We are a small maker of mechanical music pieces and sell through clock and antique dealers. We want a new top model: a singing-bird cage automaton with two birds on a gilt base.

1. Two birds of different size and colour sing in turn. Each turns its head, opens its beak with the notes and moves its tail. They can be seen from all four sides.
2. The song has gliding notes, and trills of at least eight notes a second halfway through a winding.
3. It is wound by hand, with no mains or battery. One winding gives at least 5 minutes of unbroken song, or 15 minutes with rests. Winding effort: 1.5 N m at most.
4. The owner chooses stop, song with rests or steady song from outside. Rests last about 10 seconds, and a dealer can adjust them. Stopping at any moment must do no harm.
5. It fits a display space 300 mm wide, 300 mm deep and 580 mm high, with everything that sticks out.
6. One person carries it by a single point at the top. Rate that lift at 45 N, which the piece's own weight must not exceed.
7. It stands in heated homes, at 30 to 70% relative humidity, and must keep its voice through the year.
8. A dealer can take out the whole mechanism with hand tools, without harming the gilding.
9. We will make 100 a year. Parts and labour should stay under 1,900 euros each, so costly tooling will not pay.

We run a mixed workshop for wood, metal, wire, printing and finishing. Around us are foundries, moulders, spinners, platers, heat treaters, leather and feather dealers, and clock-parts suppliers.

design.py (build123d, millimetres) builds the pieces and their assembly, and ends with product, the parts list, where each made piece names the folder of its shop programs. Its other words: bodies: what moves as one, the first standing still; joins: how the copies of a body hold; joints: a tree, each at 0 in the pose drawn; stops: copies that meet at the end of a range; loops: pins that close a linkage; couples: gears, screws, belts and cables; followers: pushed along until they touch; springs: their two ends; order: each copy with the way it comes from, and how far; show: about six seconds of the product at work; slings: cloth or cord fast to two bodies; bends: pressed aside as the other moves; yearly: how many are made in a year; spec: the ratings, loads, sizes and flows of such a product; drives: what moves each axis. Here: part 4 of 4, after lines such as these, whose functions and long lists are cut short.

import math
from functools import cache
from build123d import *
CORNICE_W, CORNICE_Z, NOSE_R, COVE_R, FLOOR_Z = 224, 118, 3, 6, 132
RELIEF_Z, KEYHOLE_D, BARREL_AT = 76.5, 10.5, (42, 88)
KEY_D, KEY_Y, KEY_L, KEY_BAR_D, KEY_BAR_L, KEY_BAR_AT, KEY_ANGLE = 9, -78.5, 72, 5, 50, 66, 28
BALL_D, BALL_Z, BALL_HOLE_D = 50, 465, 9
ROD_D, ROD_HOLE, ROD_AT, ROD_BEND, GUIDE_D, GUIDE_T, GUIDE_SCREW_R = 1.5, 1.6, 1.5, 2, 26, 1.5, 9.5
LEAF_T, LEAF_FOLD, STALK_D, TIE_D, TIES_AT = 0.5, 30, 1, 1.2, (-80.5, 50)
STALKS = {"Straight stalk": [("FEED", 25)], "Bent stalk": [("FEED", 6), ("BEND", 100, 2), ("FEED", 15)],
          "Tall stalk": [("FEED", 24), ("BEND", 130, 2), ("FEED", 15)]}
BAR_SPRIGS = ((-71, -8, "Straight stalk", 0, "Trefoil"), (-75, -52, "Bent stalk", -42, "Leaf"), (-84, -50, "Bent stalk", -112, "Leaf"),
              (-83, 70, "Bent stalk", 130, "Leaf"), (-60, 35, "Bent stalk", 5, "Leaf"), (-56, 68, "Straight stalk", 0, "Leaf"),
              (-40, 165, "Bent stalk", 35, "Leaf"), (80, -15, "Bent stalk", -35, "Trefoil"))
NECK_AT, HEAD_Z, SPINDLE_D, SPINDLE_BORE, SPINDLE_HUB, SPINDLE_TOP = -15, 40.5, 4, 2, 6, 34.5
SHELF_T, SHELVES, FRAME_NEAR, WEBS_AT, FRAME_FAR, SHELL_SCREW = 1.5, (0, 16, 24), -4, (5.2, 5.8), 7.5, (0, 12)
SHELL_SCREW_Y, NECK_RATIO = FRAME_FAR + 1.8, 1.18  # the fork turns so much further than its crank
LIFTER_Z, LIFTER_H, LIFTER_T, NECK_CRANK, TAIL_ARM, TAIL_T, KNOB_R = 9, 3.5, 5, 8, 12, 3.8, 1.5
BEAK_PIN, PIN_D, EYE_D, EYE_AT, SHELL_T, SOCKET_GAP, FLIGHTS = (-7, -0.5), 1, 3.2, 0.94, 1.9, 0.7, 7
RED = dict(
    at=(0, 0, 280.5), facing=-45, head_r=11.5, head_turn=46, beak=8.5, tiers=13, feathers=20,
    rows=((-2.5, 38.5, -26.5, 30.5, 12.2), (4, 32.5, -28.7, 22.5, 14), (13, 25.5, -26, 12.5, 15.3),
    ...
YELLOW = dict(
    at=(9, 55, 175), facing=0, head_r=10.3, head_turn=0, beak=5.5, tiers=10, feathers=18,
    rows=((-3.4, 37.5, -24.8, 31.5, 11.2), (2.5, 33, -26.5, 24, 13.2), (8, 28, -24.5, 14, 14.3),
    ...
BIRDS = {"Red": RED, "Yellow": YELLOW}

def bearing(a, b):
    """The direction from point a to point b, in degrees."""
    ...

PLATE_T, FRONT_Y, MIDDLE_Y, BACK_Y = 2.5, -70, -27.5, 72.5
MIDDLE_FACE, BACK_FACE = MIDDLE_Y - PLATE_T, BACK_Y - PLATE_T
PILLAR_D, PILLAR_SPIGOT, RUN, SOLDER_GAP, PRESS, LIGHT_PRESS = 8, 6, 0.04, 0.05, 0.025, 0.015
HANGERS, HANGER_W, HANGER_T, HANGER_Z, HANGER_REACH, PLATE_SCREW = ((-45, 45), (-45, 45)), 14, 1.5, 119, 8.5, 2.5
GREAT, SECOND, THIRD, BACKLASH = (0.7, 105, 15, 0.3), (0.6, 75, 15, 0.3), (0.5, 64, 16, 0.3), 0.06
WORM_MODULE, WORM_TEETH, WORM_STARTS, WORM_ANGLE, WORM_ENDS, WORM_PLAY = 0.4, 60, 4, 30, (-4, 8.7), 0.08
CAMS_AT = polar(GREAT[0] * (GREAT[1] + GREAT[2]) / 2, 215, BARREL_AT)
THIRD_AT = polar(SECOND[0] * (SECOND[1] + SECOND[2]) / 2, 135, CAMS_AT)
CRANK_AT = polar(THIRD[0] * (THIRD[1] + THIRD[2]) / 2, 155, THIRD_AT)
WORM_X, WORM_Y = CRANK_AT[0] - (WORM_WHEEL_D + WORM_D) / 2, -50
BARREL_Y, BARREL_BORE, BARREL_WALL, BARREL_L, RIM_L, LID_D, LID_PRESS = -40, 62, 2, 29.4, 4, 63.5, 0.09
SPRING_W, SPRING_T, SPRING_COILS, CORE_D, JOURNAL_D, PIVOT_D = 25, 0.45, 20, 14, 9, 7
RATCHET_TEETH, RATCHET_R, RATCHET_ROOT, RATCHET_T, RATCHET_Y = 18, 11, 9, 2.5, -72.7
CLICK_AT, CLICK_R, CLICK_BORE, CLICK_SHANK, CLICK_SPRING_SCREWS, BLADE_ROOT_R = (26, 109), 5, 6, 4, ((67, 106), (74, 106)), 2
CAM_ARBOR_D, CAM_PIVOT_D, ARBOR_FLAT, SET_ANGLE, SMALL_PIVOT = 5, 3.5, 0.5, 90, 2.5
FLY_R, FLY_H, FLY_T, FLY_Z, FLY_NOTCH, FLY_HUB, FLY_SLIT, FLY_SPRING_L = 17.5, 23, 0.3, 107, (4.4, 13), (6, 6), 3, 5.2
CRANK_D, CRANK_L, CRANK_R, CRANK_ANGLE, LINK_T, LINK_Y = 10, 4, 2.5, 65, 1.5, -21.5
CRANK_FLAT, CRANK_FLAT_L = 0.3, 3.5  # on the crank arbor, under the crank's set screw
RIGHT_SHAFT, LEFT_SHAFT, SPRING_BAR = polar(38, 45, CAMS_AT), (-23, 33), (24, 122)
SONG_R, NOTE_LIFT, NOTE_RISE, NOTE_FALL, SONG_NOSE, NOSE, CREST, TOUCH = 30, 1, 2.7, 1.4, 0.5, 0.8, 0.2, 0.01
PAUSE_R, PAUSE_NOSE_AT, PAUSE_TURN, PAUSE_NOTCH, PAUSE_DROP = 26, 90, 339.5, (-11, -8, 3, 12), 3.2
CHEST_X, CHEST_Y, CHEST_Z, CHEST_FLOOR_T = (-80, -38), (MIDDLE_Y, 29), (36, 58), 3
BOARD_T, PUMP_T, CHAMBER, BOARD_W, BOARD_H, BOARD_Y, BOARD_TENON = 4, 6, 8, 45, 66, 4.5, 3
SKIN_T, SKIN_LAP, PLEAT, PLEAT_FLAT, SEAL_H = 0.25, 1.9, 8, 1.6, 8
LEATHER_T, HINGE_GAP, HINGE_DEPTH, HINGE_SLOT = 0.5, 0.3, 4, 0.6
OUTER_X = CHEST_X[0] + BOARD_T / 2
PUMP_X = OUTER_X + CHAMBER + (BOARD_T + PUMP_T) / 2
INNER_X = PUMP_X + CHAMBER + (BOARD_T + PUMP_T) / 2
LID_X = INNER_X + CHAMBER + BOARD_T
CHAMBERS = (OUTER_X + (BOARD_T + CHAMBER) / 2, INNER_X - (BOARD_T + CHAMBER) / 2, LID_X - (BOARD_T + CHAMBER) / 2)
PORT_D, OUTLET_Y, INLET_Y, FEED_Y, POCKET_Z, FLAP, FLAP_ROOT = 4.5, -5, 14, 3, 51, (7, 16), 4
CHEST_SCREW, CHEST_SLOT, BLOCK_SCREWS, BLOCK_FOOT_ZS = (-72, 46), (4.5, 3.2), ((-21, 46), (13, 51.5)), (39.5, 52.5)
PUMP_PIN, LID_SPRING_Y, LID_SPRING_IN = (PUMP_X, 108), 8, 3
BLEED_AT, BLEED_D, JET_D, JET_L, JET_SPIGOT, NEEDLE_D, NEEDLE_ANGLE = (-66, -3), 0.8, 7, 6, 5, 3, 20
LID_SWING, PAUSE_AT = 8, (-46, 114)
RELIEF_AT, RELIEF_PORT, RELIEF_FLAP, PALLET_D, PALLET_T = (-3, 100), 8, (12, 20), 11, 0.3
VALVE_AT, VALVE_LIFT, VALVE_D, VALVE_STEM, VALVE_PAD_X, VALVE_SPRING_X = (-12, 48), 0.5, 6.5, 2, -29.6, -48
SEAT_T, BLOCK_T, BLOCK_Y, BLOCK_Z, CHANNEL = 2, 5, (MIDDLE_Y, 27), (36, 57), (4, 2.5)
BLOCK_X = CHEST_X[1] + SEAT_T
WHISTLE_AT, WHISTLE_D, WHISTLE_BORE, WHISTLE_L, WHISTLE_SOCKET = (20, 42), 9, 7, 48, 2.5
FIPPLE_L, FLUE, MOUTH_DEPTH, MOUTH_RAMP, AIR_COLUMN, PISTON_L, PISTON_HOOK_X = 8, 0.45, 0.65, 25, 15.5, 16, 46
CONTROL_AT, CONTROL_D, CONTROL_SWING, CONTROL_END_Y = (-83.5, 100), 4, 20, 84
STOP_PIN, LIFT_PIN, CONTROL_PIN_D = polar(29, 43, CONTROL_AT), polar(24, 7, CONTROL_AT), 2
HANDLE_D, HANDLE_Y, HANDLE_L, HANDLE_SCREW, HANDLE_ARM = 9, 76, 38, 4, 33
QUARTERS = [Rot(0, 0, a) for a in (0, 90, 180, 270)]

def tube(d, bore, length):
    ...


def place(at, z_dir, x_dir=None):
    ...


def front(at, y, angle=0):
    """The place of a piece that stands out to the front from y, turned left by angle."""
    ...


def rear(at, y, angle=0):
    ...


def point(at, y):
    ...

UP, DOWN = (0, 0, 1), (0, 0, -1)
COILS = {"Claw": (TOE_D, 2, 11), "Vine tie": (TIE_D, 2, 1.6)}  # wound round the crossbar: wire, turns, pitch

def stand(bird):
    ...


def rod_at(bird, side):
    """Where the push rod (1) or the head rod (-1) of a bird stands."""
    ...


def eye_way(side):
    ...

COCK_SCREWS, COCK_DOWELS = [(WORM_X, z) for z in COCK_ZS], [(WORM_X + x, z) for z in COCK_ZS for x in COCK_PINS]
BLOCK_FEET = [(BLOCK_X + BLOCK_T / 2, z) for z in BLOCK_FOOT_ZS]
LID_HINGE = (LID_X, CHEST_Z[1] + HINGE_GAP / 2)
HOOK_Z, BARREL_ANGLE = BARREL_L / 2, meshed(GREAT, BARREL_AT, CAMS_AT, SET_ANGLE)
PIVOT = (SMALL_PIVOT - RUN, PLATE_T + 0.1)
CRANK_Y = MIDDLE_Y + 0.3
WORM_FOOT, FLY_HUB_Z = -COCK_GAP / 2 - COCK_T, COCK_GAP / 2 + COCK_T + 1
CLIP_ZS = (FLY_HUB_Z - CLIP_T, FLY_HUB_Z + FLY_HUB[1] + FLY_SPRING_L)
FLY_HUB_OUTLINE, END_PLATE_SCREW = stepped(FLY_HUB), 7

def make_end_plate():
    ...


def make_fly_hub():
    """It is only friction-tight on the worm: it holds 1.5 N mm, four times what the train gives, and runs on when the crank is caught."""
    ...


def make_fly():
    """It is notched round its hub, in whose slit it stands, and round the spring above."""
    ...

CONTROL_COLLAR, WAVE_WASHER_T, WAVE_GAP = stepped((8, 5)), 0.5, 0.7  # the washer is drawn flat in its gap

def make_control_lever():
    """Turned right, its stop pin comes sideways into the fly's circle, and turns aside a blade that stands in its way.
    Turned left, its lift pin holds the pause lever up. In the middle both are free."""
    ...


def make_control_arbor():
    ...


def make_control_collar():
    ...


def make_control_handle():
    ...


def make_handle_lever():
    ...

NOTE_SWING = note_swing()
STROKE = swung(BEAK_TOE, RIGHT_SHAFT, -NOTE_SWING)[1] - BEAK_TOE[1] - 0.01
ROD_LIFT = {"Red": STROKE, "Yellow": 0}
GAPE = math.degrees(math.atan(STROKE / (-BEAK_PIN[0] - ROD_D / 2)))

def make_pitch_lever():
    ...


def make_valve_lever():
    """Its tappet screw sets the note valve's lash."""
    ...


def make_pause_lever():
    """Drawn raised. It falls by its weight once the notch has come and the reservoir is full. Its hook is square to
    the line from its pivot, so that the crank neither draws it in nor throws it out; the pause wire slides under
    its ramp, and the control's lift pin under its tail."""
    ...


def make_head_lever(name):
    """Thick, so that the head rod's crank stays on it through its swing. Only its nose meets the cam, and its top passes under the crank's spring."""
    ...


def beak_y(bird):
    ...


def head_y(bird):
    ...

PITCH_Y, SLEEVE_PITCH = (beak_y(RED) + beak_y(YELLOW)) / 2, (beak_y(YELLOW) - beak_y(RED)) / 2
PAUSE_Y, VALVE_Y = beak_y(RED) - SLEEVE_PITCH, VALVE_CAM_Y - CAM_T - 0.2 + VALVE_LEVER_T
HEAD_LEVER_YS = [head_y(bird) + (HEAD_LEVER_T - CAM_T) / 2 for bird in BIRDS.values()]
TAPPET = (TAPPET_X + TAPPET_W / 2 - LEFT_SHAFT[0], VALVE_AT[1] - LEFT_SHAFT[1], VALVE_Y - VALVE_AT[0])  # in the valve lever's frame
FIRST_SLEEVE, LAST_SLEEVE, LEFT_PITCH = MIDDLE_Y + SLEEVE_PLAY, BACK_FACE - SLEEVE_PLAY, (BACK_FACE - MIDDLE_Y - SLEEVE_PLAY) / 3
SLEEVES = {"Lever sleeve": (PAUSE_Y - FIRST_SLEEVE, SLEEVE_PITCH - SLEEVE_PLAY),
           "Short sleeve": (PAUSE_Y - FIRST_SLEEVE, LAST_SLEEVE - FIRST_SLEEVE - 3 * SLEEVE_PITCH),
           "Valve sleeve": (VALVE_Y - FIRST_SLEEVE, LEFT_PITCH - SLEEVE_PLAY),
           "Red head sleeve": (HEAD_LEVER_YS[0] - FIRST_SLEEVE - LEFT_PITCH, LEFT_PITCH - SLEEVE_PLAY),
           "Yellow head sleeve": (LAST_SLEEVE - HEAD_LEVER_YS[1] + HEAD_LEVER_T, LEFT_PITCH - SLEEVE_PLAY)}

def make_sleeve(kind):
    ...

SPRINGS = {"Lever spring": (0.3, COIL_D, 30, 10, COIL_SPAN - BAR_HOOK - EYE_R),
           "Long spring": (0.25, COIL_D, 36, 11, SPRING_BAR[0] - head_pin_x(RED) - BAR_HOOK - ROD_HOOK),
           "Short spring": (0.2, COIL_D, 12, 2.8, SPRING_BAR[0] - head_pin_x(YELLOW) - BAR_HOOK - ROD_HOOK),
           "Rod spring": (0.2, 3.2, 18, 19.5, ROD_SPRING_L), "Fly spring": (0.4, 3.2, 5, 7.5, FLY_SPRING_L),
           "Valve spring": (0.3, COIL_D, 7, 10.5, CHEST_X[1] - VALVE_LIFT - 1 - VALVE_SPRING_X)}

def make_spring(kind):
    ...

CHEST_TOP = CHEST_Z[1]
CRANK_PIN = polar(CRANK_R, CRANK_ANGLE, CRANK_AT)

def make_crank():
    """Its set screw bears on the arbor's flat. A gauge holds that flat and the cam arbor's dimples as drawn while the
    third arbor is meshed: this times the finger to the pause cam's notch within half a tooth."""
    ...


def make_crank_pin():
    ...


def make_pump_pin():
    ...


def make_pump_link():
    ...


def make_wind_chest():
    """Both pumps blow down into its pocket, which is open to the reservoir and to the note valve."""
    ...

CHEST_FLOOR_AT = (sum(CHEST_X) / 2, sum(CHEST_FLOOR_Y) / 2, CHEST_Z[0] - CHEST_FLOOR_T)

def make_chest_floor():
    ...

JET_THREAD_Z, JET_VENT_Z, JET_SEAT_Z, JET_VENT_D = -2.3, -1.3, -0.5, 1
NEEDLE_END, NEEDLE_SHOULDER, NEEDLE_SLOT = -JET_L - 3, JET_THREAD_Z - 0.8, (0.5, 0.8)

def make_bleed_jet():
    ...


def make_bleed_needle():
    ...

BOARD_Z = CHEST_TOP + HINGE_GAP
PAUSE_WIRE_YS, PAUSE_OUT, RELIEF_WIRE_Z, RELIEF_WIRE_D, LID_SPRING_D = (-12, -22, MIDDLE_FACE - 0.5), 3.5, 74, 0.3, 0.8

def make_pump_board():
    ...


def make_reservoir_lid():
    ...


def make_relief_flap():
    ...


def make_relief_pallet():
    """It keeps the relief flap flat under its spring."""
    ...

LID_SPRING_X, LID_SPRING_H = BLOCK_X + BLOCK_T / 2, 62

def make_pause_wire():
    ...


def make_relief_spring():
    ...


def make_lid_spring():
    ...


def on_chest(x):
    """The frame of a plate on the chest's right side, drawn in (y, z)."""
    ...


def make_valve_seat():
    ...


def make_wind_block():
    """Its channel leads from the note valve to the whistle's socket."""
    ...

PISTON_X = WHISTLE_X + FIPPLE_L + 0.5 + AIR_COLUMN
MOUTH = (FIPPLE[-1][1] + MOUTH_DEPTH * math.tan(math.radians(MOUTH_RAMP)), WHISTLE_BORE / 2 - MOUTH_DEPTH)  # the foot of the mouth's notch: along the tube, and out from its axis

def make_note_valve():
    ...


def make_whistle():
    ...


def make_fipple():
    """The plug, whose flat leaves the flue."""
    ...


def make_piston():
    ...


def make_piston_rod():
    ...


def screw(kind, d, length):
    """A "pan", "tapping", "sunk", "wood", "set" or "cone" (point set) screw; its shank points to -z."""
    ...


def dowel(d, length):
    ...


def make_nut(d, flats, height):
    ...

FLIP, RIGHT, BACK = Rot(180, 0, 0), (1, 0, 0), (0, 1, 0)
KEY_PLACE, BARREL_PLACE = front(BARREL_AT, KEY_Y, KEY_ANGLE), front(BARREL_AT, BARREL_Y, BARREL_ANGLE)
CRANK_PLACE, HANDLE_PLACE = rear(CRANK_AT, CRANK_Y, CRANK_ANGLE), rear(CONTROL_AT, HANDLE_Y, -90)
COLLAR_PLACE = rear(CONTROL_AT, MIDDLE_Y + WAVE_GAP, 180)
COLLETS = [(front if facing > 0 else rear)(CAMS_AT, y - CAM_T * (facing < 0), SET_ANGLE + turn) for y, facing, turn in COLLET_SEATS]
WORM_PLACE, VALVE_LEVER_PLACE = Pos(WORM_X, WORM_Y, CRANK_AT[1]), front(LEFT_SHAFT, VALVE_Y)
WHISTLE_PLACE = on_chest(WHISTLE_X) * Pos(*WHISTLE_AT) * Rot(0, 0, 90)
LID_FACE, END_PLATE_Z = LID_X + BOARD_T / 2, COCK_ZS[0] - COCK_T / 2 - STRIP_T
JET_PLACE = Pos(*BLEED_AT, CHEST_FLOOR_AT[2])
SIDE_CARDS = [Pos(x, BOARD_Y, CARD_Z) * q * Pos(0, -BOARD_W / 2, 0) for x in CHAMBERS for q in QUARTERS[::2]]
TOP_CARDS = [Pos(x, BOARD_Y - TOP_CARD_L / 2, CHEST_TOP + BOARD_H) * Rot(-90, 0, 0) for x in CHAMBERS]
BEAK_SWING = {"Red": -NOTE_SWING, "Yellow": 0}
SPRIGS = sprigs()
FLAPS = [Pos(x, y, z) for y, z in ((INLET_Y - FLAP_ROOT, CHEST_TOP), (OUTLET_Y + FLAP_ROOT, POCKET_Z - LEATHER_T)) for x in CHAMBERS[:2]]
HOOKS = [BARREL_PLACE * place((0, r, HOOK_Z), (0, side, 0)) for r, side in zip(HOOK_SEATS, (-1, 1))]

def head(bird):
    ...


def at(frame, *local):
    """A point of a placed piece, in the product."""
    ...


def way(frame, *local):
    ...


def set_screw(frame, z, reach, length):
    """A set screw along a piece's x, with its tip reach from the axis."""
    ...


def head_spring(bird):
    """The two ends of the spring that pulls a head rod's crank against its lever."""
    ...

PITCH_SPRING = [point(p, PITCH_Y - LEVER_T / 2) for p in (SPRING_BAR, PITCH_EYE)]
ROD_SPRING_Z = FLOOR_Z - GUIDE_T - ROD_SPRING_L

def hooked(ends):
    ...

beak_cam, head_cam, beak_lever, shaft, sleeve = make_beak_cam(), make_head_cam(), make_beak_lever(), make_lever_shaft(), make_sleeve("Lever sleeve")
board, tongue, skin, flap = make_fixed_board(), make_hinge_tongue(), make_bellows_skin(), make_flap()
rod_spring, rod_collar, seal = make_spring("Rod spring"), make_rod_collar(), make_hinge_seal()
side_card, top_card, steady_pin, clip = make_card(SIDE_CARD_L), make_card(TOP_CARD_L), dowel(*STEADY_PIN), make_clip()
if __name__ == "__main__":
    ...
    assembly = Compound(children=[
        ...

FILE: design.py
        *[front(p, MIDDLE_Y) * steady_pin for p in COCK_DOWELS],  # Cock pin
        Pos(WORM_X, WORM_Y, END_PLATE_Z) * make_end_plate(),  # End plate-1
        Pos(WORM_X, WORM_Y + END_PLATE_SCREW, END_PLATE_Z) * FLIP * screw("pan", 2, 5),  # End plate screw-1
        WORM_PLACE * Pos(0, 0, FLY_HUB_Z) * make_fly_hub(),  # Fly hub-1
        WORM_PLACE * Pos(0, 0, FLY_HUB_Z + FLY_HUB[1]) * make_spring("Fly spring"),  # Fly spring-1
        *[WORM_PLACE * Pos(0, 0, z) * clip for z in CLIP_ZS],  # Fly clip
        place((WORM_X - FLY_T / 2, WORM_Y, FLY_Z), RIGHT, BACK) * make_fly(),  # Fly-1

        front(CONTROL_AT, CONTROL_END_Y, -90) * make_control_arbor(),  # Control arbor-1
        front(CONTROL_AT, MIDDLE_FACE) * make_control_lever(),  # Control lever-1
        front(STOP_PIN, MIDDLE_FACE - 0.2) * dowel(CONTROL_PIN_D, 10),  # Stop pin-1
        front(LIFT_PIN, PAUSE_Y) * dowel(CONTROL_PIN_D, 8),  # Lift pin-1
        rear(CONTROL_AT, MIDDLE_Y) * tube(9, 4.3, WAVE_WASHER_T),  # Wave washer-1
        COLLAR_PLACE * make_control_collar(),  # Control collar-1
        *[p * screw("set", 2, 3) for p in (set_screw(COLLAR_PLACE, 2.5, (CONTROL_D - RUN) / 2, 3), set_screw(CRANK_PLACE * Rot(0, 0, 180), CRANK_L / 2, PIVOT[0] / 2 - CRANK_FLAT, 3))],  # Small set screw
        HANDLE_PLACE * make_control_handle(),  # Control handle-1
        HANDLE_PLACE * place((-HANDLE_D / 2, 0, HANDLE_ARM), RIGHT) * make_handle_lever(),  # Handle lever-1
        set_screw(HANDLE_PLACE, HANDLE_SCREW, CONTROL_D / 2 - ARBOR_FLAT, 3) * screw("set", 3, 3),  # Handle screw-1

        *[front(p, BACK_Y) * shaft for p in (RIGHT_SHAFT, LEFT_SHAFT, SPRING_BAR)],  # Lever shaft
        *[rear(RIGHT_SHAFT, FIRST_SLEEVE + k * SLEEVE_PITCH) * sleeve for k in range(3)],  # Lever sleeve
        rear(RIGHT_SHAFT, FIRST_SLEEVE + 3 * SLEEVE_PITCH) * make_sleeve("Short sleeve"),  # Short sleeve-1
        rear(LEFT_SHAFT, FIRST_SLEEVE) * make_sleeve("Valve sleeve"),  # Valve sleeve-1
        rear(LEFT_SHAFT, FIRST_SLEEVE + LEFT_PITCH) * make_sleeve("Red head sleeve"),  # Red head sleeve-1
        front(LEFT_SHAFT, LAST_SLEEVE) * make_sleeve("Yellow head sleeve"),  # Yellow head sleeve-1
        front(RIGHT_SHAFT, PAUSE_Y) * make_pause_lever(),  # Pause lever-1
        *[front(RIGHT_SHAFT, beak_y(b), BEAK_SWING[n]) * beak_lever for n, b in BIRDS.items()],  # Beak lever
        front(RIGHT_SHAFT, PITCH_Y) * make_pitch_lever(),  # Pitch lever-1
        VALVE_LEVER_PLACE * make_valve_lever(),  # Valve lever-1
        place((VALVE_PAD_X + TOUCH + 8, *VALVE_AT), RIGHT) * screw("set", 2, 8),  # Tappet screw-1
        VALVE_LEVER_PLACE * place(TAPPET, RIGHT, BACK) * make_nut(2, 4, 1.6),  # Tappet nut-1
        front(LEFT_SHAFT, HEAD_LEVER_YS[0]) * make_head_lever("Red"),  # Red head lever-1
        front(LEFT_SHAFT, HEAD_LEVER_YS[1]) * make_head_lever("Yellow"),  # Yellow head lever-1
        hooked(PITCH_SPRING) * make_spring("Lever spring"),  # Lever spring-1
        hooked(head_spring(RED)) * make_spring("Long spring"),  # Long spring-1
        hooked(head_spring(YELLOW)) * make_spring("Short spring"),  # Short spring-1

        CRANK_PLACE * make_crank(),  # Crank-1
        rear(CRANK_PIN, CRANK_Y + CRANK_L) * make_crank_pin(),  # Crank pin-1
        front(CRANK_PIN, LINK_Y, bearing(CRANK_PIN, PUMP_PIN)) * make_pump_link(),  # Pump link-1
        front(PUMP_PIN, BOARD_Y - BOARD_W / 2) * make_pump_pin(),  # Pump pin-1
        Pos(0, 0, 0) * make_wind_chest(),  # Wind chest-1
        Pos(*CHEST_FLOOR_AT) * make_chest_floor(),  # Chest floor-1
        JET_PLACE * make_bleed_jet(),  # Bleed jet-1
        JET_PLACE * make_bleed_needle(),  # Bleed needle-1
        JET_PLACE * Pos(0, 0, -JET_L) * FLIP * make_nut(NEEDLE_D, 5.5, 1.5),  # Needle nut-1
        front(CHEST_SCREW, MIDDLE_FACE) * screw("tapping", 2.9, 16),  # Chest screw-1
        *[front(p, MIDDLE_FACE) * screw("pan", PLATE_SCREW, 8) for p in BLOCK_FEET],  # Block foot screw
        *[Pos(x, BOARD_Y, CHEST_TOP - BOARD_TENON) * board for x in (OUTER_X, INNER_X)],  # Fixed board
        Pos(PUMP_X, BOARD_Y, BOARD_Z) * make_pump_board(),  # Pump board-1
        Pos(LID_X, BOARD_Y, BOARD_Z) * make_reservoir_lid(),  # Reservoir lid-1
        *[place((x - LEATHER_T / 2, BOARD_Y, CHEST_TOP + HINGE_GAP / 2), RIGHT, UP) * tongue for x in (PUMP_X, LID_X)],  # Hinge tongue
        *[Pos(x, BOARD_Y, CHEST_TOP) * skin for x in CHAMBERS],  # Bellows skin
        *[p * side_card for p in SIDE_CARDS],  # Side card
        *[p * top_card for p in TOP_CARDS],  # Top card
        *[place((PUMP_X, BOARD_Y + side * BOARD_W / 2, CHEST_TOP + SEAL_H / 2), (0, side, 0), RIGHT) * seal for side in (-1, 1)],  # Hinge seal
        *[p * flap for p in FLAPS],  # Flap
        on_chest(LID_FACE) * Pos(RELIEF_AT[0], RELIEF_AT[1] + FLAP_ROOT) * make_relief_flap(),  # Relief flap-1
        on_chest(LID_FACE + LEATHER_T) * Pos(*RELIEF_AT) * make_relief_pallet(),  # Relief pallet-1
        place((LID_FACE - BOARD_T + 0.5, PAUSE_WIRE_YS[0], PAUSE_AT[1]), RIGHT, (0, -1, 0)) * make_pause_wire(),  # Pause wire-1
        place((LID_FACE - BOARD_T + 0.5, RELIEF_AT[0], RELIEF_WIRE_Z), RIGHT, UP) * make_relief_spring(),  # Relief spring-1
        place((LID_SPRING_X, LID_SPRING_Y, BLOCK_Z[1] - LID_SPRING_IN), UP, (-1, 0, 0)) * make_lid_spring(),  # Lid spring-1
        on_chest(CHEST_X[1]) * make_valve_seat(),  # Valve seat-1
        on_chest(BLOCK_X) * make_wind_block(),  # Wind block-1
        *[on_chest(BLOCK_X + BLOCK_T) * Pos(*p) * screw("wood", 2.5, 16) for p in BLOCK_SCREWS],  # Block screw
        on_chest(CHEST_X[1] - VALVE_LIFT) * Pos(*VALVE_AT) * make_note_valve(),  # Note valve-1
        on_chest(VALVE_SPRING_X) * Pos(*VALVE_AT) * make_spring("Valve spring"),  # Valve spring-1
        WHISTLE_PLACE * make_whistle(),  # Whistle-1
        WHISTLE_PLACE * make_fipple(),  # Fipple-1
        on_chest(PISTON_X) * Pos(*WHISTLE_AT) * make_piston(),  # Piston-1
        place((PISTON_X + PISTON_L - 5, *WHISTLE_AT), RIGHT, BACK) * make_piston_rod(),  # Piston rod-1
    ])


# ---------------------------------------------------------------- product
def copies(name, *numbers):
    return [f"{name}-{k}" for k in numbers]


def every(name, count):
    return copies(name, *range(1, count + 1))


def made(material, finish, *names, **more):
    return {name: {"folder": name.lower().replace(" ", "_"), "material": material, "finish": finish, **more} for name in names}


def bought(standard, *names, **more):
    return {name: {"bought": standard, **more} for name in names}


def feathers(kind, colour, grams, *names):
    """Sold for millinery, and trimmed as they are glued on."""
    return bought(f"feathers: {kind}", *names, finish=f"{colour} feather", material="feather", grams=grams)


def thread(male, d, pitch, start, end):
    return [{"male": male, "d": d, "pitch": pitch, "from": [0, 0, start], "to": [0, 0, end]}]


def join(how, piece, *others):
    return [[piece, other, how] for other in others]


def put(names, toward, travel):
    return {"put": [names] if isinstance(names, str) else names, "from": list(toward), "travel": travel}


def group(name, first, *steps):
    return {"group": name, "steps": [{"put": [first]}, *steps]}


def pivot(name, centre, y, on="frame", **more):
    """A hinge along y, positive clockwise from the front."""
    return {"name": name, "type": "hinge", "on": on, "moves": name, "at": point(centre, y), "axis": [0, 1, 0], **more}


def span(travel, done):
    """The range of a joint of which so much of the travel is done as drawn."""
    return [-(done + 0.03) * travel, (1.03 - done) * travel]


def numbered(column):
    """The copy's name of each sprig's stalk (0) or leaf (2)."""
    kinds = [sprig[column] for sprig in SPRIGS]
    return [f"{kind}-{kinds[:k + 1].count(kind)}" for k, kind in enumerate(kinds)]


GILT, BRASS, STEEL = "gold", "brass", "steel"
FRONT, LEFT = (0, -1, 0), (-1, 0, 0)
SIDES = [way(q, *FRONT) for q in QUARTERS]
BAR_NAMES = [f"Bar {letter}" for letter in "ABCDEF"]
STALK_COPIES, LEAF_COPIES = numbered(0), numbered(2)
CAM_COPIES = ["Valve cam-1", "Beak cam-1", "Head cam-1", "Pitch cam-1", "Beak cam-2", "Head cam-2", "Cam wheel-1", "Pause cam-1"]
LOWER_BANDS = ["Lower band-1", "Side band-1", "Lower band-2", "Side band-2"]
LEVER_SLEEVES = {"Pause lever-1": "Lever sleeve-1", "Beak lever-1": "Lever sleeve-2", "Pitch lever-1": "Lever sleeve-3", "Beak lever-2": "Short sleeve-1",
                 "Valve lever-1": "Valve sleeve-1", "Red head lever-1": "Red head sleeve-1", "Yellow head lever-1": "Yellow head sleeve-1"}
UPPER_BANDS = every("Upper band", 4)
CARDS = [[*copies("Side card", 2 * k - 1, 2 * k), f"Top card-{k}"] for k in (1, 2, 3)]
WALLS = ["Side wall-1", "Side wall-2", "Front wall-1", "Rear wall-1"]
FACES = ["Front wall-1", "Side wall-2", "Rear wall-1", "Side wall-1"]

pieces = {
    **made("plywood", GILT, "Plinth", "Front wall", "Rear wall", "Side wall", "Cornice"),
    **made("plywood", "plywood", "Bottom cover", "Floor"),
    **made("beech", GILT, "Foot"),
    **made("resin", GILT, "Frieze", "Relief"),
    **made("felt", "#a88a5c felt", "Floor felt"),
    **made("brass C360", GILT, "Lower band", "Side band", "Upper band", "Neck", "Crown plate"),
    **made("brass C260", GILT, *BAR_NAMES, "Cap", "Ball half"),
    **made("brass C260", BRASS, "Ring", "Red post", "Yellow post", "Crossbar", "Leg", *COILS, *STALKS),
    **made("fabric", "#1f6b3a fabric", "Leaf", "Trefoil"),
    **made("brass C360", BRASS, "Post flange", "Rod guide", "Rod collar", "Post plug", "Bird frame", "Neck spindle", "Front pillar", "Rear pillar", "Barrel", "Barrel lid",
           "Collet", "Cock", "Fly hub", "Control collar", "Control handle", "Handle lever", *SLEEVES, "Wind block", "Note valve", "Whistle", "Fipple", "Piston"),
    **made("brass C360", BRASS, "Bleed jet", threads=thread(False, NEEDLE_D, 0.5, -JET_L, JET_THREAD_Z)),
    **made("brass C360", BRASS, "Bleed needle", threads=thread(True, NEEDLE_D, 0.5, NEEDLE_END, NEEDLE_SHOULDER)),
    **made("brass C260", BRASS, "Neck fork", "Neck crank", "Red lifter", "Yellow lifter", "Front plate", "Middle plate", "Back plate", "Hanger", "Valve cam",
           "Pitch cam", "Pause cam", "Beak cam", "Head cam", "Cam wheel", "Third wheel", "Worm wheel", "Pump link", "Valve seat", "Pause wire", "Crank",
           "Relief pallet", "Piston rod"),
    **made("mild steel S235", STEEL, "Beak wire", "Red push rod", "Yellow push rod", "Red head rod", "Yellow head rod"),
    **made("mild steel S235", STEEL, "Barrel hook", "Arbor hook", "Click stud", set=True),
    **made("alloy steel 42CrMo4", STEEL, "Barrel arbor"),
    **made("steel C45", STEEL, "Pause lever", "Control lever", "Ratchet", "Click", "Cam arbor", "Cam pinion", "Third arbor", "Crank arbor", "Worm", "Control arbor",
           "Lever shaft", "Beak lever", "Pitch lever", "Valve lever", "Red head lever", "Yellow head lever", "Crank pin", "Pump pin"),
    **made("steel C45", "blackened steel", "Key", "Key bar", "Key pin"),
    **made("spring steel", STEEL, "End plate", "Fly", *SPRINGS),
    **made("spring steel", STEEL, "Click spring", "Relief spring", "Lid spring", flexible=True),
    **made("beech", "beech", "Wind chest", "Chest floor", "Fixed board", "Pump board", "Reservoir lid"),
    **made("leather", "#e6dcc3 leather", "Hinge tongue", "Hinge seal", "Bellows skin", "Flap", "Relief flap"),
    **made("card", "#d8cfb8 card", "Side card", "Top card", flexible=True),
    **made("resin", "#b81c22 paint", "Red left body", "Red right body", "Red head", "Red tail lever"),
    **made("resin", "#d9b23c paint", "Yellow left body", "Yellow right body", "Yellow head", "Yellow tail lever"),
    **made("resin", "#c2952f paint", "Red upper beak", "Red lower beak"),
    **made("resin", "#7a4a22 paint", "Yellow upper beak", "Yellow lower beak"),
    **feathers("hackle pad, dyed red", "#b81c22", 0.6, "Red left plumage", "Red right plumage"),
    **feathers("hackle pad, dyed yellow", "#d9b23c", 0.4, "Yellow left plumage", "Yellow right plumage"),
    **feathers("hackle tips, dyed red", "#b81c22", 0.1, "Red left cheek", "Red right cheek"),
    **feathers("hackle tips, dyed yellow", "#d9b23c", 0.1, "Yellow left cheek", "Yellow right cheek"),
    **feathers("milliner's wing 75, dyed black", "#1e1517", 0.8, "Red left wing", "Red right wing"),
    **feathers("milliner's wing 50, dyed yellow", "#d9b23c", 0.4, "Yellow left wing", "Yellow right wing"),
    **feathers("quills 55, dyed black", "#1e1517", 0.4, "Red tail"), **feathers("quills 30, white", "#dccdaa", 0.3, "Yellow tail"),
    **feathers("marabou tuft 15, white", "#e4ddcf", 0.05, "Tuft"),
    **bought("glass bird's eye 3.2", "Eye", finish="black plastic", material="glass", grams=0.05),
    **bought("twisted brass rope wire 3, two strands, gilt", "Corner bar", finish=GILT, material="brass C260", grams=14.5),
    **bought("clock mainspring 25 x 0.45 x 2500, hole ends", "Mainspring", finish="blackened steel", material="spring steel", grams=215, flexible=True),
    **bought("WOOD 2.5x10", "Cover screw"), **bought("WOOD 3x25", "Floor screw"), **bought("WOOD 2x10", "Flange screw", finish=BRASS),
    **bought("WOOD 2x8", "Guide screw"), **bought("WOOD 2.5x16", "Block screw"), **bought("TAPPING 2.9x13", "Band screw", finish="blackened steel"),
    **bought("TAPPING 2.9x9.5", "Movement screw"), **bought("TAPPING 2.9x16", "Chest screw"), **bought("ISO7045 M4x6", "Pillar screw"), **bought("ISO7045 M2.5x4", "Hanger screw"),
    **bought("ISO7045 M2x3", "Click spring screw"), **bought("ISO7045 M2.5x8", "Cock screw", "Block foot screw"), **bought("ISO4026 M1.6x2", "Linkage screw"),
    **bought("ISO 4027 cone point set screw M3 x 6", "Collet screw", finish="blackened steel", material="steel C45", grams=0.25, threads=thread(True, 3, 0.5, 0, -6)),
    **bought("ISO 4027 cone point set screw M3 x 4", "Pinion screw", finish="blackened steel", material="steel C45", grams=0.15, threads=thread(True, 3, 0.5, 0, -4)),
    **bought("ISO7045 M2x5", "End plate screw"), **bought("ISO10642 M2x4", "Body screw"), **bought("ISO4026 M2x8", "Tappet screw"),
    **bought("ISO4026 M3x3", "Handle screw"), **bought("ISO4026 M2x3", "Small set screw"), **bought("DIN1587 M5", "Dome nut", finish="blackened steel"),
    **bought("DIN137 M4", "Wave washer"), **bought("ISO2338 1.5x6", "Neck pin"), **bought("ISO2338 1x12", "Beak pin"), **bought("ISO2338 1x8", "Tail pin"),
    **bought("ISO2338 2x10", "Stop pin"), **bought("ISO2338 2x8", "Lift pin"), **bought("ISO2338 2x6", "Cam pin", "Cock pin"),
    **bought("ISO4032 M2", "Tappet nut"), **bought("ISO4035 M3", "Needle nut"), **bought("DIN6799 1.5", "Fly clip"),

    **bought("ISO 8752 spring pin 2 x 8", "Cross pin", finish="blackened steel", material="spring steel", grams=0.13),
}

bodies = {
    "frame": ["Plinth-1"],
    "ring": ["Ring-1"],
    "winding": ["Barrel arbor-1", "Arbor hook-1", "Ratchet-1", "Cross pin-1"],
    "key": ["Key-1", "Key bar-1", "Key pin-1"],
    "click": ["Click-1"],
    "barrel": ["Barrel-1", "Barrel lid-1", "Barrel hook-1", "Mainspring-1"],  # the spring's inner end stays with the arbor
    "cams": ["Cam arbor-1", "Cam pinion-1", "Pinion screw-1", *CAM_COPIES, *every("Collet", 8), *every("Collet screw", 8), *every("Cam pin", 8)],
    "third": ["Third arbor-1", "Third wheel-1"],
    "crank": ["Crank arbor-1", "Worm wheel-1", "Crank-1", "Crank pin-1", "Small set screw-2"],
    "fly": ["Worm-1", *every("Fly clip", 2)],
    "vane": ["Fly hub-1", "Fly-1"],
    "link": ["Pump link-1"],
    "pump": ["Pump board-1", "Pump pin-1", *every("Hinge seal", 2)],
    "reservoir": ["Reservoir lid-1", "Pause wire-1", "Relief spring-1", "Relief flap-1", "Relief pallet-1"],
    "control": ["Control arbor-1", "Control lever-1", "Stop pin-1", "Lift pin-1", "Control collar-1", "Small set screw-1",
                "Control handle-1", "Handle lever-1", "Handle screw-1"],
    "pause lever": ["Pause lever-1", LEVER_SLEEVES["Pause lever-1"]],
    "valve lever": ["Valve lever-1", LEVER_SLEEVES["Valve lever-1"], "Tappet screw-1", "Tappet nut-1"],
    "valve": ["Note valve-1"],
    "pitch lever": ["Pitch lever-1", LEVER_SLEEVES["Pitch lever-1"]],
    "piston": ["Piston-1", "Piston rod-1"],
}

joins = [
    *join("glue", "Plinth-1", *WALLS, *every("Foot", 4), *every("Frieze", 4)), *join("glue", "Cornice-1", *WALLS),
    *[j for k, wall in enumerate(FACES) for j in join("glue", wall, f"Relief-{k + 1}", f"Frieze-{k + 1}")],
    *join("glue", "Floor-1", "Floor felt-1", *STALK_COPIES[len(BAR_SPRIGS):]),
    *[[stalk, leaf, "glue"] for stalk, leaf in zip(STALK_COPIES, LEAF_COPIES)],
    *[[bands[k - 1], bands[k], "solder"] for bands in (LOWER_BANDS, UPPER_BANDS) for k in range(4)],
    *[j for k in range(4) for band in (LOWER_BANDS[k], UPPER_BANDS[k]) for j in
      join("solder", band, *[c for name in BAR_NAMES for c in copies(name, 2 * k + 1, 2 * k + 2)], *copies("Corner bar", k + 1, (k + 1) % 4 + 1))],
    # Cap and crown plate are tinned, and sweated to all the bars in one heat while the nut holds them
    *[j for disc in ("Cap-1", "Crown plate-1") for j in join("solder", disc, *[c for name in BAR_NAMES for c in every(name, 8)])],
    *join("solder", "Cap-1", *every("Corner bar", 4), "Neck-1"),
    *join("solder", "Neck-1", "Ball half-1", "Ball half-2"), *join("solder", "Ball half-1", "Ball half-2"),
    *join("solder", "Red post-1", "Crossbar-1"),
    *join("solder", "Crossbar-1", *every("Claw", 2), *every("Leg", 2), *STALK_COPIES[:len(BAR_SPRIGS)]), *join("tie", "Crossbar-1", *every("Vine tie", len(TIES_AT))),
    *join("glue", "Yellow left plumage-1", "Tuft-1"),
    *join("press", "Barrel-1", "Barrel lid-1"), *join("press", "Barrel arbor-1", "Cross pin-1"), *join("press", "Middle plate-1", *every("Lever shaft", 3)),
    *join("stake", "Barrel hook-1", "Barrel-1"), *join("stake", "Arbor hook-1", "Barrel arbor-1"), *join("stake", "Click stud-1", "Front plate-1"),
    *[[f"Collet-{k}", f"Cam pin-{k}", "press"] for k in range(1, 9)], *[[f"Cock-{(k + 1) // 2}", f"Cock pin-{k}", "press"] for k in range(1, 5)],
    *join("press", "Key-1", "Key bar-1"), *join("solder", "Key-1", "Key pin-1"), *join("solder", "Control handle-1", "Handle lever-1"),
    # Set screws and the dome nut go on with thread lock, which is no join of its own
    *[[cam, f"Collet-{k + 1}", "solder"] for k, cam in enumerate(CAM_COPIES)],
    *[[lever, sleeve, "solder"] for lever, sleeve in LEVER_SLEEVES.items()],
    *join("solder", "Third arbor-1", "Third wheel-1"), *join("solder", "Crank arbor-1", "Worm wheel-1"), *join("solder", "Crank-1", "Crank pin-1"),
    *join("solder", "Fly hub-1", "Fly-1"), *join("snap", "Worm-1", *every("Fly clip", 2)),
    *join("solder", "Control lever-1", "Control arbor-1", "Stop pin-1", "Lift pin-1"),  # with silver solder, where the rest is soft solder
    # Each flap is glued at its far end only, and the air lifts the rest; all are drawn shut
    *join("glue", "Wind chest-1", "Chest floor-1", *every("Fixed board", 2), *every("Hinge tongue", 2), *every("Flap", 4)),
    # A bead of glue also seals the lower edges of skins and hinge seals to the wind chest
    *join("glue", "Pump board-1", "Hinge tongue-1", "Pump pin-1", "Bellows skin-1", "Bellows skin-2", *every("Hinge seal", 2)),
    *join("glue", "Fixed board-1", "Bellows skin-1"), *join("glue", "Fixed board-2", "Bellows skin-2", "Bellows skin-3"),
    *join("glue", "Reservoir lid-1", "Hinge tongue-2", "Bellows skin-3", "Pause wire-1", "Relief spring-1", "Relief flap-1"),
    *[j for k, cards in enumerate(CARDS, 1) for j in join("glue", f"Bellows skin-{k}", *cards)], *join("glue", "Chest floor-1", "Bleed jet-1"),
    *join("glue", "Relief flap-1", "Relief pallet-1"), *join("glue", "Whistle-1", "Fipple-1"),
    *join("solder", "Wind block-1", "Whistle-1", "Lid spring-1"), *join("solder", "Piston-1", "Piston rod-1"),
]

PAUSE_BARREL = PAUSE_TURN * GREAT[2] / GREAT[1]
# The ranges of click, pump, link, levers, rods and birds are what their cams and crank give them, with a little over
joints = [
    {"name": "ring", "type": "hinge", "on": "frame", "moves": "ring", "at": [0, 0, BALL_Z], "axis": [1, 0, 0], "slack": True},
    pivot("winding", BARREL_AT, FRONT_Y),
    {"name": "key", "type": "slide", "on": "winding", "moves": "key", "at": point(BARREL_AT, KEY_Y), "axis": [0, -1, 0], "range": [0, 40], "loose": True},
    pivot("click", CLICK_AT, RATCHET_Y, range=[-10, 0]),
    pivot("barrel", BARREL_AT, BARREL_Y), pivot("cams", CAMS_AT, MIDDLE_Y), pivot("third", THIRD_AT, MIDDLE_Y), pivot("crank", CRANK_AT, MIDDLE_Y),
    {"name": "fly", "type": "hinge", "on": "frame", "moves": "fly", "at": [WORM_X, WORM_Y, CRANK_AT[1]], "axis": [0, 0, 1]},
    {"name": "vane", "type": "hinge", "on": "fly", "moves": "vane", "at": at(WORM_PLACE, 0, 0, FLY_HUB_Z), "axis": [0, 0, 1], "holds_by": ["Fly hub-1", "Fly clip-1"]},
    pivot("pump", (PUMP_X, LID_HINGE[1]), BOARD_Y, flexes="Hinge tongue-1", range=[-5, 5]), pivot("link", PUMP_PIN, LINK_Y, on="pump", range=[-12, 12]),
    pivot("reservoir", LID_HINGE, BOARD_Y, flexes="Hinge tongue-2", range=[0, LID_SWING], holds_by="load", after={"barrel": PAUSE_BARREL}),
    pivot("pause lever", RIGHT_SHAFT, PAUSE_Y, range=[-PAUSE_DROP, 0]),
    pivot("control", CONTROL_AT, MIDDLE_Y, range=[-CONTROL_SWING, CONTROL_SWING], holds_by=["Wave washer-1", "Control collar-1"]),
    pivot("valve lever", LEFT_SHAFT, VALVE_Y, range=[0, 2.2]), pivot("pitch lever", RIGHT_SHAFT, PITCH_Y, range=[-9, 9]),
    {"name": "valve", "type": "slide", "on": "frame", "moves": "valve", "at": [BLOCK_X, *VALVE_AT], "axis": [1, 0, 0], "range": [0, VALVE_LIFT]},
    {"name": "piston", "type": "slide", "on": "frame", "moves": "piston", "at": [PISTON_X, *WHISTLE_AT], "axis": [1, 0, 0], "range": [-8, 8]},
]
followers = [
    {"joint": "click", "between": ["Click-1", "Ratchet-1"], "toward": 1},
    # The valve's spring holds the valve lever on its cam until the valve seats; the last 0.05 is lash
    {"joint": "valve lever", "between": ["Valve lever-1", "Valve cam-1"], "toward": 1},
    {"joint": "valve", "between": ["Note valve-1", "Tappet screw-1"], "toward": 1},
    {"joint": "pause lever", "between": ["Pause lever-1", "Pause wire-1", "Pause cam-1", "Lift pin-1"], "toward": -1},
    {"joint": "pitch lever", "between": ["Pitch lever-1", "Pitch cam-1"], "toward": 1},
]
springs = [
    {"copy": "Mainspring-1", "from": ["winding", at(BARREL_PLACE, 0, CORE_D / 2, HOOK_Z)], "to": ["barrel", at(BARREL_PLACE, 0, BARREL_BORE / 2, HOOK_Z)]},
    {"copy": "Fly spring-1", "from": ["vane", at(WORM_PLACE, 0, 0, FLY_HUB_Z + FLY_HUB[1])], "to": ["fly", at(WORM_PLACE, 0, 0, CLIP_ZS[1])]},
    {"copy": "Valve spring-1", "from": ["frame", [VALVE_SPRING_X, *VALVE_AT]], "to": ["valve", [CHEST_X[1] - VALVE_LIFT - 1, *VALVE_AT]]},
    *[{"copy": copy, "from": ["frame", ends[0]], "to": [body, ends[1]]} for copy, body, ends in zip(
        ["Lever spring-1", "Long spring-1", "Short spring-1"], ["pitch lever", "red head rod", "yellow head rod"],
        [PITCH_SPRING, head_spring(RED), head_spring(YELLOW)])],
]

linkage_steps, dressing_steps = [], []
for n, (name, bird) in enumerate(BIRDS.items(), 1):
    who, body, skull, sung = name.lower(), stand(bird), head(bird), ROD_LIFT[name] / STROKE
    left, right = way(body, 0, -1, 0), way(body, 0, 1, 0)
    cheeks = [f"{name} left cheek-1", f"{name} right cheek-1"]
    crank_screw, fork_screw, rod_screw, wire_screw = every("Linkage screw", 4 * n)[-4:]
    bodies.update({
        f"{who} beak lever": [f"Beak lever-{n}", LEVER_SLEEVES[f"Beak lever-{n}"]],
        f"{who} push rod": [f"{name} push rod-1", f"{name} lifter-1", f"Beak wire-{n}", f"Rod collar-{n}", rod_screw, wire_screw],
        f"{who} beak": [f"{name} lower beak-1"],
        f"{who} tail": [f"{name} tail lever-1", f"{name} tail-1"],
        f"{who} head lever": [f"{name} head lever-1", f"{name} head sleeve-1"],
        f"{who} head rod": [f"{name} head rod-1", f"Neck crank-{n}", f"Neck pin-{n}", crank_screw],
        f"{who} head": [f"{name} head-1", *cheeks, f"{name} upper beak-1", f"Neck spindle-{n}", f"Neck fork-{n}", fork_screw, f"Beak pin-{n}", *copies("Eye", 2 * n - 1, 2 * n)]})
    joins += [
        *join("solder", f"{name} post-1", f"Rod guide-{n}", f"Post plug-{n}"), *join("solder", f"Post plug-{n}", f"Bird frame-{n}"),
        *join("solder", f"Neck crank-{n}", f"Neck pin-{n}"), *join("solder", f"{name} push rod-1", f"Rod collar-{n}"),
        *join("glue", f"{name} head-1", *cheeks, f"Neck spindle-{n}", f"{name} upper beak-1", f"Beak pin-{n}", *copies("Eye", 2 * n - 1, 2 * n)),
        *join("glue", f"{name} right body-1", f"{name} left body-1", f"Tail pin-{n}"), *join("glue", f"{name} tail lever-1", f"{name} tail-1"),
        *[j for side in ("left", "right") for j in join("glue", f"{name} {side} body-1", f"{name} {side} plumage-1", f"{name} {side} wing-1")]]
    joints += [
        pivot(f"{who} beak lever", RIGHT_SHAFT, beak_y(bird), range=span(NOTE_SWING, sung)), pivot(f"{who} head lever", LEFT_SHAFT, head_y(bird), range=[-3.8, 3.8]),
        {"name": f"{who} push rod", "type": "slide", "on": "frame", "moves": f"{who} push rod", "at": at(body, ROD_AT, 0, 0), "axis": [0, 0, 1], "range": span(STROKE, sung)},
        {"name": f"{who} head rod", "type": "hinge", "on": "frame", "moves": f"{who} head rod", "at": at(body, -ROD_AT, 0, 0), "axis": [0, 0, 1], "range": [-28, 28]},
        {"name": f"{who} head", "type": "hinge", "on": "frame", "moves": f"{who} head", "at": at(body, NECK_AT, 0, SHELVES[2]), "axis": [0, 0, 1], "range": [-31, 31]},
        {"name": f"{who} beak", "type": "hinge", "on": f"{who} head", "moves": f"{who} beak", "at": at(skull, *point(BEAK_PIN, 0)), "axis": way(skull, *FRONT),
         "range": span(GAPE, sung)},
        {"name": f"{who} tail", "type": "hinge", "on": "frame", "moves": f"{who} tail", "at": at(body, *point(bird["tail_pin"], 0)), "axis": right,
         "range": span(math.degrees(STROKE / TAIL_ARM), sung)}]
    springs.append({"copy": f"Rod spring-{n}", "from": [f"{who} push rod", [*rod_at(bird, 1), ROD_SPRING_Z]], "to": ["frame", [*rod_at(bird, 1), FLOOR_Z - GUIDE_T]]})
    followers += [
        {"joint": f"{who} beak lever", "between": [f"Beak lever-{n}", f"Beak cam-{n}"], "toward": -1},
        {"joint": f"{who} push rod", "between": [f"{name} push rod-1", f"Beak lever-{n}"], "toward": -1},
        {"joint": f"{who} beak", "between": [f"{name} lower beak-1", f"Beak wire-{n}"], "toward": -1},
        {"joint": f"{who} tail", "between": [f"{name} tail lever-1", f"{name} lifter-1"], "toward": 1},
        {"joint": f"{who} head lever", "between": [f"{name} head lever-1", f"Head cam-{n}"], "toward": 1},
        {"joint": f"{who} head rod", "between": [f"{name} head rod-1", f"{name} head lever-1"], "toward": -1}]
    linkage_steps += [
        put(f"Post plug-{n}", UP, 10), put(f"Bird frame-{n}", UP, 10),
        group(f"{who} neck", f"Neck crank-{n}", put(f"Neck pin-{n}", UP, 8), put(f"Neck fork-{n}", UP, 8)), put(f"@{who} neck", left, 15),
        put(f"Neck spindle-{n}", UP, 20), put(f"{name} lifter-1", left, 15), put(f"{name} head rod-1", DOWN, 200),
        group(f"{who} push rod", f"{name} push rod-1", put(f"Rod collar-{n}", UP, 190), put(f"Rod spring-{n}", UP, 190)), put(f"@{who} push rod", DOWN, 200),
        put(f"Beak wire-{n}", UP, 40), put([crank_screw, fork_screw, rod_screw, wire_screw], left, 8)]
    dressing_steps += [
        put(f"{name} right body-1", right, 20), put(f"Body screw-{n}", right, 20),
        group(f"{who} tail", f"{name} tail lever-1", put(f"{name} tail-1", way(body * Rot(0, bird["tail_slope"], 0), *RIGHT), 8)), put(f"@{who} tail", left, 15),
        put(f"Tail pin-{n}", left, 15), put(f"{name} left body-1", left, 20),
        *[put(f"{name} {side} {piece}-1", toward, 20) for piece in ("plumage", "wing") for side, toward in (("left", left), ("right", right))],
        group(f"{who} head", f"{name} head-1", put(f"{name} lower beak-1", way(skull * Rot(0, -GAPE * sung, 0), -1, 0, 0), 25), put(f"Beak pin-{n}", way(skull, 0, -1, 0), 20),
              *[put(cheek, way(skull, 0, side, 0), 15) for cheek, side in zip(cheeks, (-1, 1))],
              put(f"{name} upper beak-1", way(skull, -1, 0, 0), 6), *[put(f"Eye-{2 * n + k - 1}", way(skull, *eye_way(side)), 6) for k, side in enumerate((-1, 1))]),
        put(f"@{who} head", UP, 20)]

case = group(
    "case", "Plinth-1", put(every("Foot", 4), DOWN, 10), put(WALLS[:2], UP, 10), put(WALLS[2:], UP, 100), put("Cornice-1", UP, 10),
    *[put([f"Frieze-{k + 1}", f"Relief-{k + 1}"], side, 30) for k, side in enumerate(SIDES)])
bellows = group(
    "bellows", "Wind chest-1", put(copies("Flap", 1, 2), UP, 5), put(copies("Flap", 3, 4), DOWN, 20), put("Chest floor-1", DOWN, 5),
    put("Bleed jet-1", DOWN, 5), put("Bleed needle-1", DOWN, 10), put("Needle nut-1", DOWN, 5),
    put([*every("Fixed board", 2), *every("Hinge tongue", 2)], UP, 10), put(["Pump board-1", "Reservoir lid-1"], UP, 75),
    *[step for k, cards in enumerate(CARDS, 1) for step in (group(f"skin {k}", f"Bellows skin-{k}", put(cards[2], DOWN, 70), put(cards[:2], DOWN, 70)), put(f"@skin {k}", UP, 75))],
    put("Hinge seal-1", FRONT, 3), put("Hinge seal-2", BACK, 3),
    put("Relief flap-1", RIGHT, 5), put("Relief pallet-1", RIGHT, 5), put("Relief spring-1", RIGHT, 8),
    put("Valve spring-1", RIGHT, 15), put("Note valve-1", RIGHT, 10), put("Valve seat-1", RIGHT, 15),
    group("wind block", "Wind block-1", put("Whistle-1", RIGHT, 5), put("Lid spring-1", UP, 10), put("Fipple-1", LEFT, 15)), put("@wind block", RIGHT, 15),
    put(every("Block screw", 2), RIGHT, 20), group("piston", "Piston-1", put("Piston rod-1", RIGHT, 8)), put("@piston", RIGHT, 30),
    {"put": ["Pause wire-1"], "path": [[4, 0, 0], [0, 0, 30]]},
    group("crank", "Crank pin-1", put("Pump link-1", FRONT, 8), put("Crank-1", FRONT, 8)), put("@crank", DOWN, 5), put("Pump pin-1", FRONT, 14))
barrel = group(
    "barrel", "Barrel-1", {"put": ["Barrel hook-1"], "path": [way(HOOKS[0], 0, 0, 5), [0, -25, 0]]},
    group("arbor", "Barrel arbor-1", put("Arbor hook-1", way(HOOKS[1], *UP), 16)),
    put("@arbor", FRONT, 50), {"put": ["Mainspring-1"], "in_place": "wound"}, put("Barrel lid-1", FRONT, 25))


def cam_steps(cam, toward, travel):
    """A cam is turned back against its steady pin and soldered to its collet, and then goes onto the arbor."""
    k = CAM_COPIES.index(cam)
    spigot = way(COLLETS[k], *DOWN)
    return [group(cam, f"Collet-{k + 1}", put(f"Cam pin-{k + 1}", spigot, 8), put(cam, spigot, 5)), put(f"@{cam}", toward, travel),
            put(f"Collet screw-{k + 1}", way(COLLETS[k], *RIGHT), 10)]


def cam_and_lever(cam, lever, seat=FRONT, *more):
    """The cams go onto their arbor from front to back, each followed by its lever."""
    return [*cam_steps(cam, BACK, 110), group(lever, LEVER_SLEEVES[lever], put(lever, seat, 25), *more), put(f"@{lever}", BACK, 110)]


movement = group(
    "movement", "Middle plate-1",
    put(every("Rear pillar", 3), BACK, 5), put(copies("Pillar screw", 9, 10, 11), FRONT, 12),
    put(every("Front pillar", 4), FRONT, 5), put(copies("Pillar screw", 5, 6, 7, 8), BACK, 12),
    put("Cam arbor-1", BACK, 50), *cam_steps("Cam wheel-1", FRONT, 45),
    put("Cam pinion-1", FRONT, 40), put("Pinion screw-1", UP, 8), barrel, put("@barrel", FRONT, 50),
    group("crank arbor", "Crank arbor-1", put("Worm wheel-1", BACK, 30)), put("@crank arbor", FRONT, 50),
    group("third arbor", "Third arbor-1", put("Third wheel-1", FRONT, 20)), put("@third arbor", FRONT, 50),
    group("governor", "Worm-1", put("Cock-1", DOWN, 8), put("Cock-2", UP, 22), put("End plate-1", DOWN, 5), put("End plate screw-1", DOWN, 8),
          put("Fly clip-1", LEFT, 5), group("vane", "Fly hub-1", put("Fly-1", UP, 8), put("Fly spring-1", LEFT, 5)), put("@vane", UP, 15), put("Fly clip-2", LEFT, 5)),
    {"put": ["@governor"], "path": [[-4.5, 0, 0], [0, 0, 70]]}, put(every("Cock pin", 4), BACK, 8), put(every("Cock screw", 2), BACK, 10),
    group("control", "Control arbor-1", put("Control lever-1", FRONT, 5), put(["Stop pin-1", "Lift pin-1"], FRONT, 10)), put("@control", FRONT, 130),
    put("Wave washer-1", BACK, 120), put("Control collar-1", BACK, 120), put("Small set screw-1", LEFT, 8),
    group("front plate", "Front plate-1", group("click", "Click stud-1", put("Click-1", BACK, 8)), put("@click", FRONT, 8)),
    put("@front plate", FRONT, 20), put(every("Pillar screw", 4), FRONT, 12),
    put("Ratchet-1", FRONT, 20), put("Cross pin-1", way(KEY_PLACE, *RIGHT), 10), put("Click spring-1", FRONT, 8), put(every("Click spring screw", 2), FRONT, 8),
    put(every("Lever shaft", 3), BACK, 5), *cam_and_lever("Pause cam-1", "Pause lever-1"),
    *cam_and_lever("Valve cam-1", "Valve lever-1", FRONT, put("Tappet screw-1", RIGHT, 10), put("Tappet nut-1", RIGHT, 5)),
    *cam_and_lever("Beak cam-1", "Beak lever-1"), *cam_and_lever("Head cam-1", "Red head lever-1"),
    bellows, put("@bellows", BACK, 130), put([*every("Block foot screw", 2), "Chest screw-1"], FRONT, 17), put("Small set screw-2", way(CRANK_PLACE, *LEFT), 8),
    *cam_and_lever("Pitch cam-1", "Pitch lever-1"), *cam_and_lever("Beak cam-2", "Beak lever-2"), *cam_and_lever("Head cam-2", "Yellow head lever-1", BACK),
    put("Back plate-1", BACK, 20), put(copies("Pillar screw", 12, 13, 14), BACK, 12),
    put(copies("Hanger", 1, 2), FRONT, 5), put(copies("Hanger", 3, 4), BACK, 5), put(copies("Hanger screw", 1, 2), FRONT, 8), put(copies("Hanger screw", 3, 4), BACK, 8),
    put("Lever spring-1", UP, 40))
stalk_steps = [put(stalk, way(root, *UP), 7) for (_, root, _, _), stalk in zip(SPRIGS, STALK_COPIES)]
leaf_steps = [put(leaf_name, way(blade_at, *DOWN), 3) for (_, _, _, blade_at), leaf_name in zip(SPRIGS, LEAF_COPIES)]
post_steps = [step for n, name in enumerate(BIRDS, 1) for step in (group(f"post {n}", f"Rod guide-{n}", put(f"{name} post-1", UP, 8)), put(f"@post {n}", DOWN, 150))]
works = group(
    "works", "Floor-1", put("Floor felt-1", UP, 5), *post_steps, put(every("Guide screw", 4), DOWN, 10),
    put("Post flange-1", UP, 140), put(every("Flange screw", 3), UP, 12), put("Crossbar-1", UP, 45), put(every("Leg", 2), UP, 6),
    {"put": [*every("Claw", 2), *every("Vine tie", len(TIES_AT))], "in_place": "wound"}, *stalk_steps[:len(BAR_SPRIGS)],
    *linkage_steps, movement, put("@movement", DOWN, 50), put(every("Movement screw", 4), DOWN, 12), put(["Long spring-1", "Short spring-1"], RIGHT, 80),
    # With the movement on, the bare linkages are set by their screws and run; only then are the birds closed
    *dressing_steps, put("Tuft-1", FRONT, 10), *stalk_steps[len(BAR_SPRIGS):], *leaf_steps)
# The cage is built round a square block, whose ledges carry the two bands; the bars then find their seats in bands and crown plate
cage = group(
    "cage", LOWER_BANDS[0], *[put(LOWER_BANDS[k], SIDES[k], 10) for k in (1, 2, 3)], put(every("Corner bar", 4), UP, 15),
    *[put(band, side, 10) for band, side in zip(UPPER_BANDS, SIDES)], put(every(BAR_NAMES[0], 8), UP, 210), put("Crown plate-1", DOWN, 10),
    *[put(every(name, 8), UP, 210) for name in BAR_NAMES[1:]], put("Cap-1", UP, 10), put("Neck-1", UP, 20), put("Dome nut-1", DOWN, 12),
    group("ball", "Ring-1", put("Ball half-1", FRONT, 40), put("Ball half-2", BACK, 40)), put("@ball", UP, 60))

product = {
    "name": "Singing-bird cage automaton with two birds",
    "yearly": 100,
    "pieces": pieces,
    "bodies": bodies,
    "joins": joins,
    "joints": joints,
    # The mainspring is the only supply: it turns the barrel against the arbor, which the click holds. There are no electrics.
    # At half wind the cam arbor gets 105 N mm: the pumps take 36 at the relief's pressure, the levers 20, and the fly 43 at 1925 rpm.
    "drives": [{"joint": "barrel", "by": ["Barrel arbor-1", "Barrel-1"], "rated": 0.8, "peak": 1.5, "speed": 5.5}],
    "loops": [{"between": ["link", "crank"], "at": point(CRANK_PIN, LINK_Y), "axis": [0, 1, 0]}],
    "followers": followers,
    "springs": springs,
    "couples": [
        # The piston and each head are moved by a pin in a slot, listed as a steady ratio
        {"follows": "piston", "drive": "pitch lever", "ratio": math.radians(WHISTLE_AT[1] - RIGHT_SHAFT[1]), "between": ["Piston rod-1", "Pitch lever-1"]},
        *[{"follows": f"{name.lower()} head", "drive": f"{name.lower()} head rod", "ratio": -NECK_RATIO, "between": [f"Neck fork-{n}", f"Neck pin-{n}"]}
          for n, name in enumerate(BIRDS, 1)],
        {"follows": "cams", "drive": "barrel", "ratio": -GREAT[1] / GREAT[2], "between": ["Cam pinion-1", "Barrel-1"]},
        {"follows": "third", "drive": "cams", "ratio": -SECOND[1] / SECOND[2], "between": ["Third arbor-1", "Cam wheel-1"]},
        {"follows": "crank", "drive": "third", "ratio": -THIRD[1] / THIRD[2], "between": ["Crank arbor-1", "Third wheel-1"]},
        {"follows": "fly", "drive": "crank", "ratio": -WORM_TEETH / WORM_STARTS, "between": ["Worm-1", "Worm wheel-1"]}],
    "stops": [{"joint": "control", "at": side * CONTROL_SWING, "between": ["Lift pin-1", "Middle plate-1"]} for side in (-1, 1)]
    + [{"joint": "reservoir", "at": end, "between": ["Pause wire-1", "Middle plate-1"]} for end in (0, LID_SWING)]
    + [{"joint": "valve", "at": VALVE_LIFT, "between": ["Note valve-1", "Valve seat-1"]}],
    "slings": [["Bellows skin-1", "frame", "pump"], ["Bellows skin-2", "frame", "pump"], ["Bellows skin-3", "frame", "reservoir"]],
    "bends": [["Click spring-1", "Click-1"], ["Lid spring-1", "Reservoir lid-1"], *[[card, "Pump board-1"] for card in CARDS[0] + CARDS[1]]],
    "order": [
        case, {"put": ["@case"]}, works, put("@works", UP, 130), put(every("Floor screw", 4), DOWN, 130),
        group("handle", "Control handle-1", put("Handle lever-1", DOWN, 15)), put("@handle", BACK, 40), put("Handle screw-1", DOWN, 100),
        put("Bottom cover-1", DOWN, 10), put(every("Cover screw", 4), DOWN, 12), cage, put("@cage", UP, 220),
        *[put(f"Band screw-{k + 1}", side, 15) for k, side in enumerate(SIDES[::2])],
        group("key", "Key-1", put("Key bar-1", way(KEY_PLACE, *RIGHT), 35), put("Key pin-1", way(KEY_PLACE, *FRONT), 8)), put("@key", FRONT, 40)],
    "show": [
        {"move": {"control": CONTROL_SWING}, "seconds": 0.2}, {"move": {"winding": 360}, "seconds": 0.8}, {"move": {"control": 0}, "seconds": 0.2},
        {"move": {"barrel": PAUSE_BARREL - 1}, "seconds": 5.6, "steady": True}, {"move": {"barrel": PAUSE_BARREL, "reservoir": LID_SWING}, "seconds": 0.15, "steady": True},
        {"move": {"reservoir": 0}, "seconds": 0.6}, {"move": {"barrel": 360 * GREAT[2] / GREAT[1]}, "seconds": 0.35, "steady": True}],
    "spec": {
        "grams": 4000,
        "loads": [{"on": "Ring-1", "newtons": 45, "way": [0, 0, 1]}],  # it is carried by its ring
        "flows": [{"of": "air", "bar": 0.005, "in": [CHAMBERS[2], FEED_Y, POCKET_Z - 3], "out": at(WHISTLE_PLACE, 0, 0, MOUTH[0] + 1),
                   "open": {"valve": 0}, "shut": {"valve": VALVE_LIFT}}]},
}
